**Replacement frame for a six-wheel car wash pusher**

**Who needs it**
- Tunnel car washes push each car through in neutral. A pusher, pulled by a chain under a slotted track, bears on a tyre from behind.
- Pushers get bent and worn. We will sell the bare frame as a spare; the site refits its own wheels and chain plates.

**What it must fit**
- Track: 6 mm plate with a 50 mm slot.
- Two chain plates: 4.8 mm thick, 7/8 in holes, 36 to 43 mm apart inside.
- Two idlers outside the plates, running under the track: 57 mm diameter, 70 mm long, 7/8 in bore, 19 mm recess at the outer end.
- Four pusher wheels, one pair on the track and one against the tyre: 57 mm diameter, 102 mm long, 1 in bore, 11 mm outer recess.
- Bores run 0.25 to 0.75 mm over nominal.
- Wheel retention: 3/8-16 hex cap screws, 19 mm long, with 2.5 mm washers.
- Idler centres to track-wheel centres: 175 to 215 mm, to suit the lifting forks.

**Targets**
- Pusher no longer than 320 mm over its wheels, to pass the trap door.
- Bare frame under 4 kg.
- Chain pull in service up to 2,000 N.
- A car wheel carrying 6,000 N sometimes drives over the pusher. Keep a margin of 1.5 against permanent bending. Design for a 640 mm tyre, centred on the slot by guide rails.
- Ten years' life, counted as 12,000 drive-overs.
- Any one wheel can be changed without disturbing the others.
- Works in dirty water, grit and detergent.

**Making and cost**
- 3,000 a year, in batches of a few hundred.
- Works cost: 30 euros or less.
- The maker is a steel fabrication shop, with no budget for dies or patterns and one skilled person for this job.

---

**What joins the top of the track to the bottom**

The chain and idlers are under the track plate, and the four pusher wheels are above it. Only the 50 mm slot connects the two. That rules out a truck with side cheeks outside the wheels, because the cheeks would have to pass through solid plate. The frame has to be a central spine with axles sticking out on both sides.

The chain plates want 36 to 43 mm between them, so I make the spine 38.1 mm (1 1/2 in) wide. It then spaces the plates and wheels without loose collars, and leaves about 6 mm a side in the slot.

One way to hold the axles is to bore them through the spine. A 25.4 mm axle cannot pass through a 19 mm thick flat laid on its broad side. Standing the flat on edge makes it only 19 mm wide, too narrow for the chain plates. A 38 mm square spine would take the bores, but adds about 1.6 kg and takes the frame to some 4.8 kg, over the 4 kg limit. So I butt flat bars against the rounds and weld them. The spine becomes two bars: a long one from chain axle to track axle, and a short one from there to the tyre axle.

**Where the three axles sit**

The forks allow 175 to 215 mm between idler and track-wheel centres. At 215 mm the pusher would be about 326 mm long over its wheels, past the 320 mm that the trap door allows. I stay near the short end: a long bar of 155.6 mm (6 1/8 in) puts the centres 179.4 mm apart.

The track wheels roll on the plate and the idlers run beneath it, so their centres differ in height by 57 + 6 = 63 mm. Over 179 mm, that tilts the long bar a little over 20° at work.

The two pairs of pusher wheels must each turn freely, so they must not touch. A short bar of 34.9 mm (1 3/8 in) gives 60.3 mm centres and about 3 mm between the wheels. At 31.75 mm the play in their bores could let them touch.

If the short bar simply continued the line of the long one, a 640 mm tyre would reach the track wheels first, by some 14 mm, and try to turn them against their rolling direction. I bend the line up by 30°. The tyre then meets the upper pair, and a round tyre clears the track pair by about 10 mm. A steeper bend makes the pusher taller, and gives a car further to climb when it drives over.

**The drive-over sizes the steel**

In ordinary pushing the tyre meets the upper wheels at about 45°, so a 2,000 N chain pull means some 2,800 N from the tyre. Drive-over is harsher. As the tyre lifts off the track, I estimate that the wheels have sunk about 30 mm into it and its force stands at 50° to the track: 6,000 / sin 50° = 7,830 N.

- Moment about the track axle: 7,830 N × 59.3 mm = 465 N m.
- Force across the long bar at the chain axle: 465 N m / 179.4 mm = 2,590 N.
- Bending where the weld ends, 10 mm onto the bar: 2,590 N × 157 mm = 406 N m.
- A 38.1 × 19.05 mm section has a modulus of 2,304 mm³: 176 MPa, plus 9 MPa from the pull, makes 185 MPa.

Structural steel S355 yields at 345 MPa in these thicknesses, so the margin is 1.86. The next flat down, 15.9 mm thick, would see about 264 MPa and a margin of 1.3, which fails.

The track axle carries the car's 6,000 N plus the idlers' hold-down of about 4,650 N, so 5,320 N a side. Because the slot takes away the inner edge of the wheel's track, I put that force 55 mm out from the bar: 5,320 × 55 / 1,609 mm³ = 182 MPa, a margin of 1.9. The wheel bores set the axle diameters, and those diameters are strong enough.

**Axles that need no turning on the diameter**

The 30 euro aim decides the material form. Cold-drawn round comes at 25.4 and 22.2 mm, +0/-0.05 mm, which already suits the bores. The lathe only faces, chamfers, drills, countersinks and taps the ends. The steel must be weldable, so no leaded grades.

Lengths follow from what each axle carries. A pusher wheel bears on 90.5 mm inside its recess; with 1.6 mm end play, two wheels and the bar make 222.3 mm. At the chain end, plate, idler and the same play need 57.2 mm a side, so 152.4 mm in all.

A single rod through each axle could hold both wheels, but then changing one frees the other. Each end gets its own 3/8-16 hole, tapped 30.2 mm deep for 25.4 mm of full thread. The washer clamps on the axle's end face, not on the wheel, and the screw head sits inside the recess. All six holes use the same drill and tap.

**Joints that prepare themselves**

A casting or forging would need a pattern or dies, which the maker can't fund. Bars sawn square from stock flat need neither. A square end against a round leaves a natural groove above and below the contact line, open to the torch, with no mitre or cope. The round also lets the short bar sit at any angle, so the fixture sets the 30°.

Each groove gets a root pass, then a cap up to the axle's crown. At the track axle the throats are 7.9 mm and the joint's modulus is about 3,880 mm³, so the joint is stronger than the bar. The root passes return across the bar's sides to seal the joint against wash water and plating acid. Those returns must be dressed flush, because wheels and chain plates run against the bar's sides. That is the main hand work.

After welding, the frame is zinc plated and passivated black. At 25 µm the plating adds 0.05 mm to a diameter and leaves 0.2 to 0.75 mm play in the bores. Paint at 80 µm would leave as little as 0.09 mm.

**Putting it together**

The track axle goes into the fixture first, then the long bar against it and the chain axle against the bar's other end. The short bar follows at its angle, then the tyre axle. Copper sleeves protect the wheel seats from spatter. All four joints are tacked, the axles are checked for parallel, and welding alternates between faces to balance shrinkage. Dressing, blasting with the threads plugged, plating and gauging follow. Wheels, plates, screws and washers are the site's own.

**Check against the brief**

- Chain plates, slot, wheel bores and screws: met on nominal sizes. The idler recess needs checking on delivered idlers: if it were only 11 mm deep, the washer would clamp the idler.
- Fork spacing: met, 179.4 mm.
- Length with wheels: met, 291 mm.
- Mass: met; 407 cm³ × 7.85 g/cm³ = 3.2 kg.
- 2,000 N chain pull: met for strength, about 68 MPa in the long bar against a yield of 345 MPa. Its fatigue counts under the drive-overs below.
- Margin of 1.5 in a drive-over: met by calculation, 1.86 at the lowest, where the weld ends on the long bar, with the tyre shared equally by both wheels.
- 12,000 drive-overs: to be tested. The usual weld-toe curve gives 2 million × (71/185)³ = about 110,000 in dry air, and wash water will shorten that. With one car in a hundred driving over, there are also 1.2 million pushes, where the curve allows 2 million × (71/68)³ = 2.3 million. Together they use about 0.6 of the dry-air life, so the life in wash water must be worked out before release, and the long bar thickened if it falls short. The stress is too high for endless life in a bar of this section.
- Wheel change: met, one screw each.
- Water, grit and detergent: to be tested. Grit will wear the plating off the seats, and a worn axle means a new frame. Seats that don't last the ten years would need a harder surface.
- No dies or patterns: met; the main tooling is a welding fixture.
- 3,000 a year with one skilled person: to be tested on a first batch. It means about 14 frames a day over 220 days, and welding and dressing four joints is the slow step.
- Works cost: not costed. Stock sections, square cuts, unturned seats and one size of drill and tap serve it, but steel, welding, dressing and plating must be priced against the 30 euros before release.

One more trial is needed on the track: a soft or heavily loaded tyre uses up some of the 10 mm clearance to the track wheels, and may touch them in a hard push. In proportion to the 30 mm estimated above, 2,800 N sinks the wheels about 11 mm and leaves only some 2 mm. If they touch, the bend must be steeper than 30°.

design.py (build123d, millimetres) builds the pieces and their assembly, and ends with product, the parts list, where each made piece names the folder of its shop programs. Its other words: joins: how the copies of a body hold; order: each copy with the way it comes from, and how far; stands: false if it is held, hung or bolted down; mounted: what a wall, door or bench holds; part_of: the larger machine; carries: the load of its use; yearly: how many are made in a year; spec: the ratings, loads, sizes and flows of such a product.

FILE: design.py
"""Frame of a six-wheel pusher for a car wash conveyor: three axles and two bars, welded."""
from math import asin, cos, degrees, radians, sin, tan

from build123d import *


IN = 25.4

# Bars: sawn square; against a round axle each end leaves two flare-bevel weld grooves
# They are solid flat
BAR_W = 1.5 * IN  # runs in the track's slot, and spaces the wheels
BAR_T = 3 / 4 * IN
LONG_L = 6.125 * IN
LONG_EDGE_R = 1.5
SHORT_L = 1.375 * IN
SHORT_EDGE_R = 0.5
BEND = 30  # the short bar rises from the line of the long bar

# What the axles take: each wheel overhangs its axle, with washer and screw head sunk in its recess
WHEEL_L = 4 * IN  # pusher wheel
WHEEL_RECESS = 7 / 16 * IN
IDLER_L = 2.75 * IN
IDLER_RECESS = 3 / 4 * IN  # deeper than a pusher wheel's, to leave room for the chain plate
PLATE_T = 3 / 16 * IN  # chain plate, between bar and idler
END_PLAY = IN / 16  # of each wheel, with its washer tight on the axle's end

# Axles: cold-drawn round, +0/-0.05, not turned down; plated, they keep 0.2 to 0.75 of play in the wheels' bores
REAR_D = 1 * IN  # seat for pusher wheels of 1 in nominal bore
REAR_L = BAR_W + 2 * (WHEEL_L - WHEEL_RECESS + END_PLAY)
FRONT_D = 7 / 8 * IN  # seat for chain plates and idlers of 7/8 in nominal bore
FRONT_L = BAR_W + 2 * (PLATE_T + IDLER_L - IDLER_RECESS + END_PLAY)
END_CHAMFER = 1  # leads the wheel on

# A tapped hole in each axle end takes the 3/4 in long cap screw, washer and thread locker that keep the wheel on
REAR_MOUTH = 13.5
FRONT_MOUTH = 12
SINK_ANGLE = 90
THREAD_D = 3 / 8 * IN  # 3/8-16 UNC-2B
THREAD_PITCH = IN / 16
THREAD_DEPTH = 1 * IN  # of full thread
TAP_DEPTH = THREAD_DEPTH + 3 * THREAD_PITCH  # with the tap's lead
TAP_DRILL = 5 / 16 * IN
DRILL_DEPTH = TAP_DEPTH + 3 * THREAD_PITCH
DRILL_ANGLE = 140
DRILL_POINT = TAP_DRILL / 2 / tan(radians(DRILL_ANGLE / 2))

# Axle centres, with the frame lying on its front and middle axles
FRONT_SPAN = FRONT_D / 2 + LONG_L + REAR_D / 2
REAR_SPAN = SHORT_L + REAR_D
LONG_SLOPE = degrees(asin((REAR_D - FRONT_D) / 2 / FRONT_SPAN))
SHORT_SLOPE = LONG_SLOPE + BEND
LONG_WAY = Vector(0, cos(radians(LONG_SLOPE)), sin(radians(LONG_SLOPE)))
SHORT_WAY = Vector(0, cos(radians(SHORT_SLOPE)), sin(radians(SHORT_SLOPE)))
FRONT = Vector(0, 0, FRONT_D / 2)
MIDDLE = FRONT + LONG_WAY * FRONT_SPAN
END = MIDDLE + SHORT_WAY * REAR_SPAN

STEEL = "structural steel S355"


def axle(diameter, length, mouth):
    """A round along X, centred, tapped at both ends."""
    with BuildPart() as piece:
        with BuildSketch(Plane.YZ):
            Circle(diameter / 2)
        extrude(amount=length / 2, both=True)
        chamfer(piece.edges().filter_by(GeomType.CIRCLE), END_CHAMFER)
        with Locations(*piece.faces().filter_by(Axis.X)):
            Hole(TAP_DRILL / 2, DRILL_DEPTH)
            CounterSinkHole(THREAD_D / 2, mouth / 2, TAP_DEPTH, SINK_ANGLE)
            with Locations((0, 0, -DRILL_DEPTH - DRILL_POINT / 2)):
                Cone(0, TAP_DRILL / 2, DRILL_POINT, mode=Mode.SUBTRACT)
    return piece.part


def bar(length, edge_radius):
    """A flat along Y, from 0 to its length."""
    with BuildPart() as piece:
        with BuildSketch(Plane.XZ):
            RectangleRounded(BAR_W, BAR_T, edge_radius)
        extrude(amount=-length)
    return piece.part


def make_front_axle():
    return axle(FRONT_D, FRONT_L, FRONT_MOUTH)


def make_rear_axle():
    return axle(REAR_D, REAR_L, REAR_MOUTH)


def make_long_bar():
    return bar(LONG_L, LONG_EDGE_R)


def make_short_bar():
    return bar(SHORT_L, SHORT_EDGE_R)


if __name__ == "__main__":
    rear_axle = make_rear_axle()
    assembly = Compound(children=[
        Location(FRONT) * make_front_axle(),  # Front axle-1
        Location(FRONT + LONG_WAY * FRONT_D / 2, (LONG_SLOPE, 0, 0)) * make_long_bar(),  # Long bar-1
        Location(MIDDLE) * rear_axle,  # Rear axle-1
        Location(MIDDLE + SHORT_WAY * REAR_D / 2, (SHORT_SLOPE, 0, 0)) * make_short_bar(),  # Short bar-1
        Location(END) * rear_axle,  # Rear axle-2
    ])

TRACK_SLOPE = 20  # at work the long bar slants down through the track's slot
TRACK_WAY = Vector(0, 1, 0).rotate(Axis.X, -TRACK_SLOPE)
TRACK_UP = TRACK_WAY.rotate(Axis.X, 90)
PUSH = SHORT_WAY.rotate(Axis.X, -90) * 2800  # newtons on the two tyre wheels, for a chain pull of 2 kN
WHEEL_LOAD = 6000  # newtons on a car's wheel that drives over the pusher, as about one car in a hundred does
CLIMB_ANGLE = 50  # of the tyre's force to the track as it lifts off, when the frame is bent hardest
OVERRUN = TRACK_WAY.rotate(Axis.X, -CLIMB_ANGLE) * WHEEL_LOAD / sin(radians(CLIMB_ANGLE))


def hold_back(tyre):
    """The force of chain plates and idlers on the front axle, which balances a tyre's about the middle axle."""
    chain = -TRACK_WAY * tyre.dot(TRACK_WAY)
    moment = (END - MIDDLE).cross(tyre) + (FRONT - MIDDLE).cross(chain)
    return chain - TRACK_UP * moment.X / (FRONT - MIDDLE).cross(TRACK_UP).X


def load(force):
    return {"newtons": round(force.length), "way": list(force.normalized())}


AXLES = [("Front axle-1", FRONT, FRONT_L, "7/8 in idler seat"),
         ("Rear axle-1", MIDDLE, REAR_L, "1 in pusher wheel seat"),
         ("Rear axle-2", END, REAR_L, "1 in pusher wheel seat")]

product = {
    "name": "Six-wheel pusher roller frame for a car wash conveyor",
    "yearly": 3000,
    "pieces": {
        "Front axle": {"folder": "front_axle", "material": STEEL, "finish": "black zinc"},
        "Rear axle": {"folder": "rear_axle", "material": STEEL, "finish": "black zinc"},
        "Long bar": {"folder": "long_bar", "material": STEEL, "finish": "black zinc"},
        "Short bar": {"folder": "short_bar", "material": STEEL, "finish": "black zinc"},
    },
    # MIG (ER70S-6, spray arc) in a fixture, with copper sleeves over the wheel seats
    # Each groove takes a root pass, then a cap up to the axle's crown that blends 10 mm onto the bar
    # The throat is 5/16 of the axle's diameter (AWS D1.1 flare bevel), so the joint is stronger than the bar
    # The root passes return across the bar's sides and meet, which seals the joint all round
    # Returns and bead ends are dressed flush with those sides, until a ring gauge lies flat against them
    # The pieces are drawn as they lie in the fixture, without the beads
    "joins": [
        ["Front axle-1", "Long bar-1", "weld"],
        ["Long bar-1", "Rear axle-1", "weld"],
        ["Rear axle-1", "Short bar-1", "weld"],
        ["Short bar-1", "Rear axle-2", "weld"],
    ],
    "order": [
        {"put": ["Rear axle-1"]},
        {"put": ["Long bar-1"], "from": list(-LONG_WAY), "travel": 30},
        {"put": ["Front axle-1"], "from": list(-LONG_WAY), "travel": 30},
        {"put": ["Short bar-1"], "from": list(SHORT_WAY), "travel": 30},
        {"put": ["Rear axle-2"], "from": list(SHORT_WAY), "travel": 30},
    ],
    "part_of": "car wash conveyor",
    "stands": False,
    # The track bears the middle axle on its wheels; the loads on the other two balance about it
    "mounted": ["Rear axle-1"],
    "carries": [{"on": ["Rear axle-2"], **load(PUSH)}, {"on": ["Front axle-1"], **load(hold_back(PUSH))}],
    "spec": {
        "size": [REAR_L, FRONT_D / 2 + END.Y + REAR_D / 2, END.Z + REAR_D / 2],
        "grams": 3200,
        "mates": [[copy, "3/8-16 UNC", [side * length / 2, at.Y, at.Z], [side, 0, 0]]
                  for copy, at, length, _ in AXLES for side in (1, -1)]
        + [[copy, seat, [side * BAR_W / 2, at.Y, at.Z], [side, 0, 0]]
           for copy, at, _, seat in AXLES for side in (1, -1)],
        "loads": [{"on": "Rear axle-2", **load(OVERRUN / 2), "at": [side * (BAR_W + REAR_L) / 4, END.Y, END.Z]}
                  for side in (1, -1)]
        + [{"on": "Front axle-1", **load(hold_back(OVERRUN)), "at": list(FRONT)}],
    },
}
